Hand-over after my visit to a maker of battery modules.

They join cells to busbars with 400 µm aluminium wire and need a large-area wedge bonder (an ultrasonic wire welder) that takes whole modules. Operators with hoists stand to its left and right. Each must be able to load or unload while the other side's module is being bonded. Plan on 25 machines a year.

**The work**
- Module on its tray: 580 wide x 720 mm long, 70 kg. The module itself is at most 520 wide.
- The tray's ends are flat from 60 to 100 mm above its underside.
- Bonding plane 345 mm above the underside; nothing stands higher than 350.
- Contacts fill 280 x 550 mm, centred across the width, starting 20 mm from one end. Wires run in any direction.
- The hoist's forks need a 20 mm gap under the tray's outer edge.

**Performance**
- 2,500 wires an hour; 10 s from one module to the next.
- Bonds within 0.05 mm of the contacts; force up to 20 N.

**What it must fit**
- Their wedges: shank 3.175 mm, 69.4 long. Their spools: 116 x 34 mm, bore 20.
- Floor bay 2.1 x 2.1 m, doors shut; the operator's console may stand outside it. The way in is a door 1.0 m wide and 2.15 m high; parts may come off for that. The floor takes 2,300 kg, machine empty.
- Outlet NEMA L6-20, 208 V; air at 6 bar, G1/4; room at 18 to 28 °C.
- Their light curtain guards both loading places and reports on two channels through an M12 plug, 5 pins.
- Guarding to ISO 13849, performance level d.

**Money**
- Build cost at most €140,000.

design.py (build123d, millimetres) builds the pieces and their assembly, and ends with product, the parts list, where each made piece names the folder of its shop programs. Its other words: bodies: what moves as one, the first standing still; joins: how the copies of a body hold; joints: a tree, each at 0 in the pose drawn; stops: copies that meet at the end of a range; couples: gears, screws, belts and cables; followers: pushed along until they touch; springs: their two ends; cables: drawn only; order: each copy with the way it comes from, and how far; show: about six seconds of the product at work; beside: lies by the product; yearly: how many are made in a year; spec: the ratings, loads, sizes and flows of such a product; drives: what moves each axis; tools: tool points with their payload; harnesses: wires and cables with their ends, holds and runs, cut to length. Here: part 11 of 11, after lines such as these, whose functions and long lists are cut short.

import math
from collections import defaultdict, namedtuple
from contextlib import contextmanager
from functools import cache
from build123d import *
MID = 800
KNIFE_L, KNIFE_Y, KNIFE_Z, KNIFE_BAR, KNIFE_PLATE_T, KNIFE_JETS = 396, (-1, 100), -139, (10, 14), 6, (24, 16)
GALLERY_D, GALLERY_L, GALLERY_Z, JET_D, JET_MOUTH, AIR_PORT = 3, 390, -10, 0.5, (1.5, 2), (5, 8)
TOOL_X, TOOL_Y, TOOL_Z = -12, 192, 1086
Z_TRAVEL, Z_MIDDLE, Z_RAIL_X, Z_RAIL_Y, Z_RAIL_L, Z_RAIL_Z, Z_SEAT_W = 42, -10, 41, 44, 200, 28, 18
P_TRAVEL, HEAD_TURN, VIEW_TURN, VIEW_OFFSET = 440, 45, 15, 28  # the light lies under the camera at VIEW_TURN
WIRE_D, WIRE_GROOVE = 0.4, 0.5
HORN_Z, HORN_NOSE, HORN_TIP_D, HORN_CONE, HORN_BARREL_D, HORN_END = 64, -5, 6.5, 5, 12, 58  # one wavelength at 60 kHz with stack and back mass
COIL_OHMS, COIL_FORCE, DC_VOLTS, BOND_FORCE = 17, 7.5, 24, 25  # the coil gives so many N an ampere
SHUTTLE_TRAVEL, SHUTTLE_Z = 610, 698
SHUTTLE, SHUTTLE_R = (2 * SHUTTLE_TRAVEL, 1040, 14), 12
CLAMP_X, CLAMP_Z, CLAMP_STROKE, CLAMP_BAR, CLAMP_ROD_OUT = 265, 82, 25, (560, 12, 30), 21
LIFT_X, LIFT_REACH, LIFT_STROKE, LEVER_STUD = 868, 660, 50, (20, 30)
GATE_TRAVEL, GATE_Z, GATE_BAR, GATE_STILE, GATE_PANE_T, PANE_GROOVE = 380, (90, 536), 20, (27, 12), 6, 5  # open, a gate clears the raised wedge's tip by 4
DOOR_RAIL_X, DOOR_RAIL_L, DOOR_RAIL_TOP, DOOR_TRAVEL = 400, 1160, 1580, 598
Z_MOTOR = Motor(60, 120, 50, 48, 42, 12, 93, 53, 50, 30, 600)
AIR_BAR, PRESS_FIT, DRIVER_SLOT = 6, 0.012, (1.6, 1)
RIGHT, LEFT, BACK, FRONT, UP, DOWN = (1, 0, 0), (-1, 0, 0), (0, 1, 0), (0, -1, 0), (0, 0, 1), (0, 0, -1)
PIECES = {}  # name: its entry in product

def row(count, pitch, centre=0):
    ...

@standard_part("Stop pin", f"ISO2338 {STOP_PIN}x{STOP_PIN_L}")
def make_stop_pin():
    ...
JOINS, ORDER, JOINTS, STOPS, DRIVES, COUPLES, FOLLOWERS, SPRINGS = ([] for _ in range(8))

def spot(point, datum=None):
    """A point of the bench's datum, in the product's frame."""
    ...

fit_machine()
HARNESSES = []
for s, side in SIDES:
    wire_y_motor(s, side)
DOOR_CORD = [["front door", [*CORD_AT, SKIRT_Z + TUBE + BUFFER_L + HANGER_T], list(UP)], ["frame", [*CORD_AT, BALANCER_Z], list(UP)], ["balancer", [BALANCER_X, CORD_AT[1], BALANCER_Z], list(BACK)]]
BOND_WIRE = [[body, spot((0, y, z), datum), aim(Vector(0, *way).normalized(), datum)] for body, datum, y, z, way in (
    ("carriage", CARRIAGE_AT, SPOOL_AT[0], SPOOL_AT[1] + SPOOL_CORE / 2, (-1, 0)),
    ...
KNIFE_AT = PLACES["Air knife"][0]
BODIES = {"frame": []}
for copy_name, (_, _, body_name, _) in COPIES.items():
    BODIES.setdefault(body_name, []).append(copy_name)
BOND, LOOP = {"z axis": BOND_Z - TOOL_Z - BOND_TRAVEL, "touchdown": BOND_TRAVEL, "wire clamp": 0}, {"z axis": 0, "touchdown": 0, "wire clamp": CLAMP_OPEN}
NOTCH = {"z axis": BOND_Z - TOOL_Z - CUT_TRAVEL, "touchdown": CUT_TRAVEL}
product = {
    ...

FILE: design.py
    "pieces": PIECES,
    "bodies": BODIES,
    "joins": JOINS,
    "joints": JOINTS,
    "stops": STOPS,
    "couples": COUPLES,
    "followers": FOLLOWERS,
    "springs": SPRINGS,
    "drives": DRIVES,
    "tools": [{"on": "Wedge-1", "at": [TOOL_X, TOOL_Y, TOOL_Z], "payload_kg": 0}, {"on": "Shuttle plate-1", "at": [0, MID, SHUTTLE_Z + SHUTTLE[2]], "payload_kg": 80}],
    "beside": ["Box plate-1", "Mains plug-1"],
    # Supplies: 230 V 16 A from the transformer, through main switch and breaker (Mains cord, Mains, Box earth, Column earth); 24 V 20 A from the power supply (Control); air at 6 bar (Air inlet, Air main).
    # 230 V, always on: power supply (Power) and monitor (Console feed, Console, Desk). Behind both contactors: the five servo drives (Power).
    # Drives 1 and 5: Y motors and scales (Right and Left Y motor). Drives 2, 3 and 4: X, Z and rotary motors (Gantry motors) and their encoders (Gantry signals).
    # Generator board (24 V, 4.6 A): piezo rings and wire clamp. Amplifier board (24 V, 2.5 A): force coil, height encoder, flash light, feed and spool motors, slack sensor (Head trunk, Wire feed, Rotary axis, Bond head).
    # Computer: camera (Gantry signals), set-up camera and load cell (Header, Set-up station), data sockets (Header), keys and trackball (Console), drives and controller (Fieldbus).
    # Controller: valve island (Control), and from it cylinders, the reed switches of shuttle, gates and levers, and air knife (Shuttle air, Tables, Air knife); key switch, start button and tower (Header).
    # Safety relay: stop button, door and pane switches and the line's guard (Header) each drop all of its outputs: contactors, dump valve, the drives' torque and the generator's gate driver (Control).
    # So shuttle, clamps, levers and gates have air only while the line's guard reports both tables clear. The gate and bulkhead switches (Tables) drop only torque and ultrasound, so the shuttle can cross.
    # 24 V terminals: work lamp (Header) and both fans (Cabinet door).
    "cables": [{"d": 1.5, "finish": "steel", "through": DOOR_CORD}, {"d": WIRE_D, "finish": "aluminium", "through": BOND_WIRE}],
    "harnesses": HARNESSES,
    "order": ORDER,
    "show": [
        {"move": {"x axis": 45, "p axis": -135}, "seconds": 0.5},
        {"move": BOND, "seconds": 0.3},
        {"move": {**LOOP, "x axis": 70, "feed roller": 360, "spool": 100}, "seconds": 0.3},
        {"move": {**BOND, "x axis": 95}, "seconds": 0.3},
        {"move": {**LOOP, "front door": DOOR_TRAVEL, "left gate": GATE_TRAVEL, "right front clamp": CLAMP_STROKE / 2, "right rear clamp": CLAMP_STROKE}, "seconds": 0.8},
        {"move": {"shuttle": -SHUTTLE_TRAVEL}, "seconds": 1},
        {"move": {"right gate": -GATE_TRAVEL, "left lift": LIFT_STROKE, "y axis": 820, "x axis": -150, "p axis": VIEW_TURN - HEAD_TURN}, "seconds": 1},
        {"light": True, "seconds": 0.2},
        {"move": {**BOND, "p axis": 135}, "seconds": 0.4},
        {"move": {**LOOP, "y axis": 780, "feed roller": 900, "spool": 250}, "seconds": 0.3},
        {"move": {**BOND, "y axis": 740}, "seconds": 0.3},
        {"move": NOTCH, "seconds": 0.2},
        {"move": {**LOOP, "y axis": 0, "x axis": 170, "p axis": -200, "left lift": 0}, "seconds": 0.9},
    ],
    "spec": {
        "grams": 1750000,  # the standard machine, without tables, gates and shuttle; it holds no oil
        "volts": 230,
        "watts": 2000,
        "bar": AIR_BAR,
        "range_c": [18, 28],
        "flows": [{"of": "air", "bar": AIR_BAR, "in": spot((KNIFE_L / 2 - 1, 0, GALLERY_Z), KNIFE_AT), "out": spot((row(*KNIFE_JETS)[0], 1 - KNIFE_BAR[0] / 2, GALLERY_Z), KNIFE_AT)}],
        "mates": [["Monitor plate-1", "VESA 100"], ["Horn-1", "bond horn", [TOOL_X, TOOL_Y, TOOL_Z + HORN_Z - HORN_TIP_D / 2], list(DOWN)]],  # heavy wire: bore 3.175, not the 1.6 of fine wire
        "work": [{"drive": "z axis", "by": "motor", "out": "z axis", "travel": Z_TRAVEL, "newtons": BOND_FORCE, "rated": Z_MOTOR.force}],
    },
}
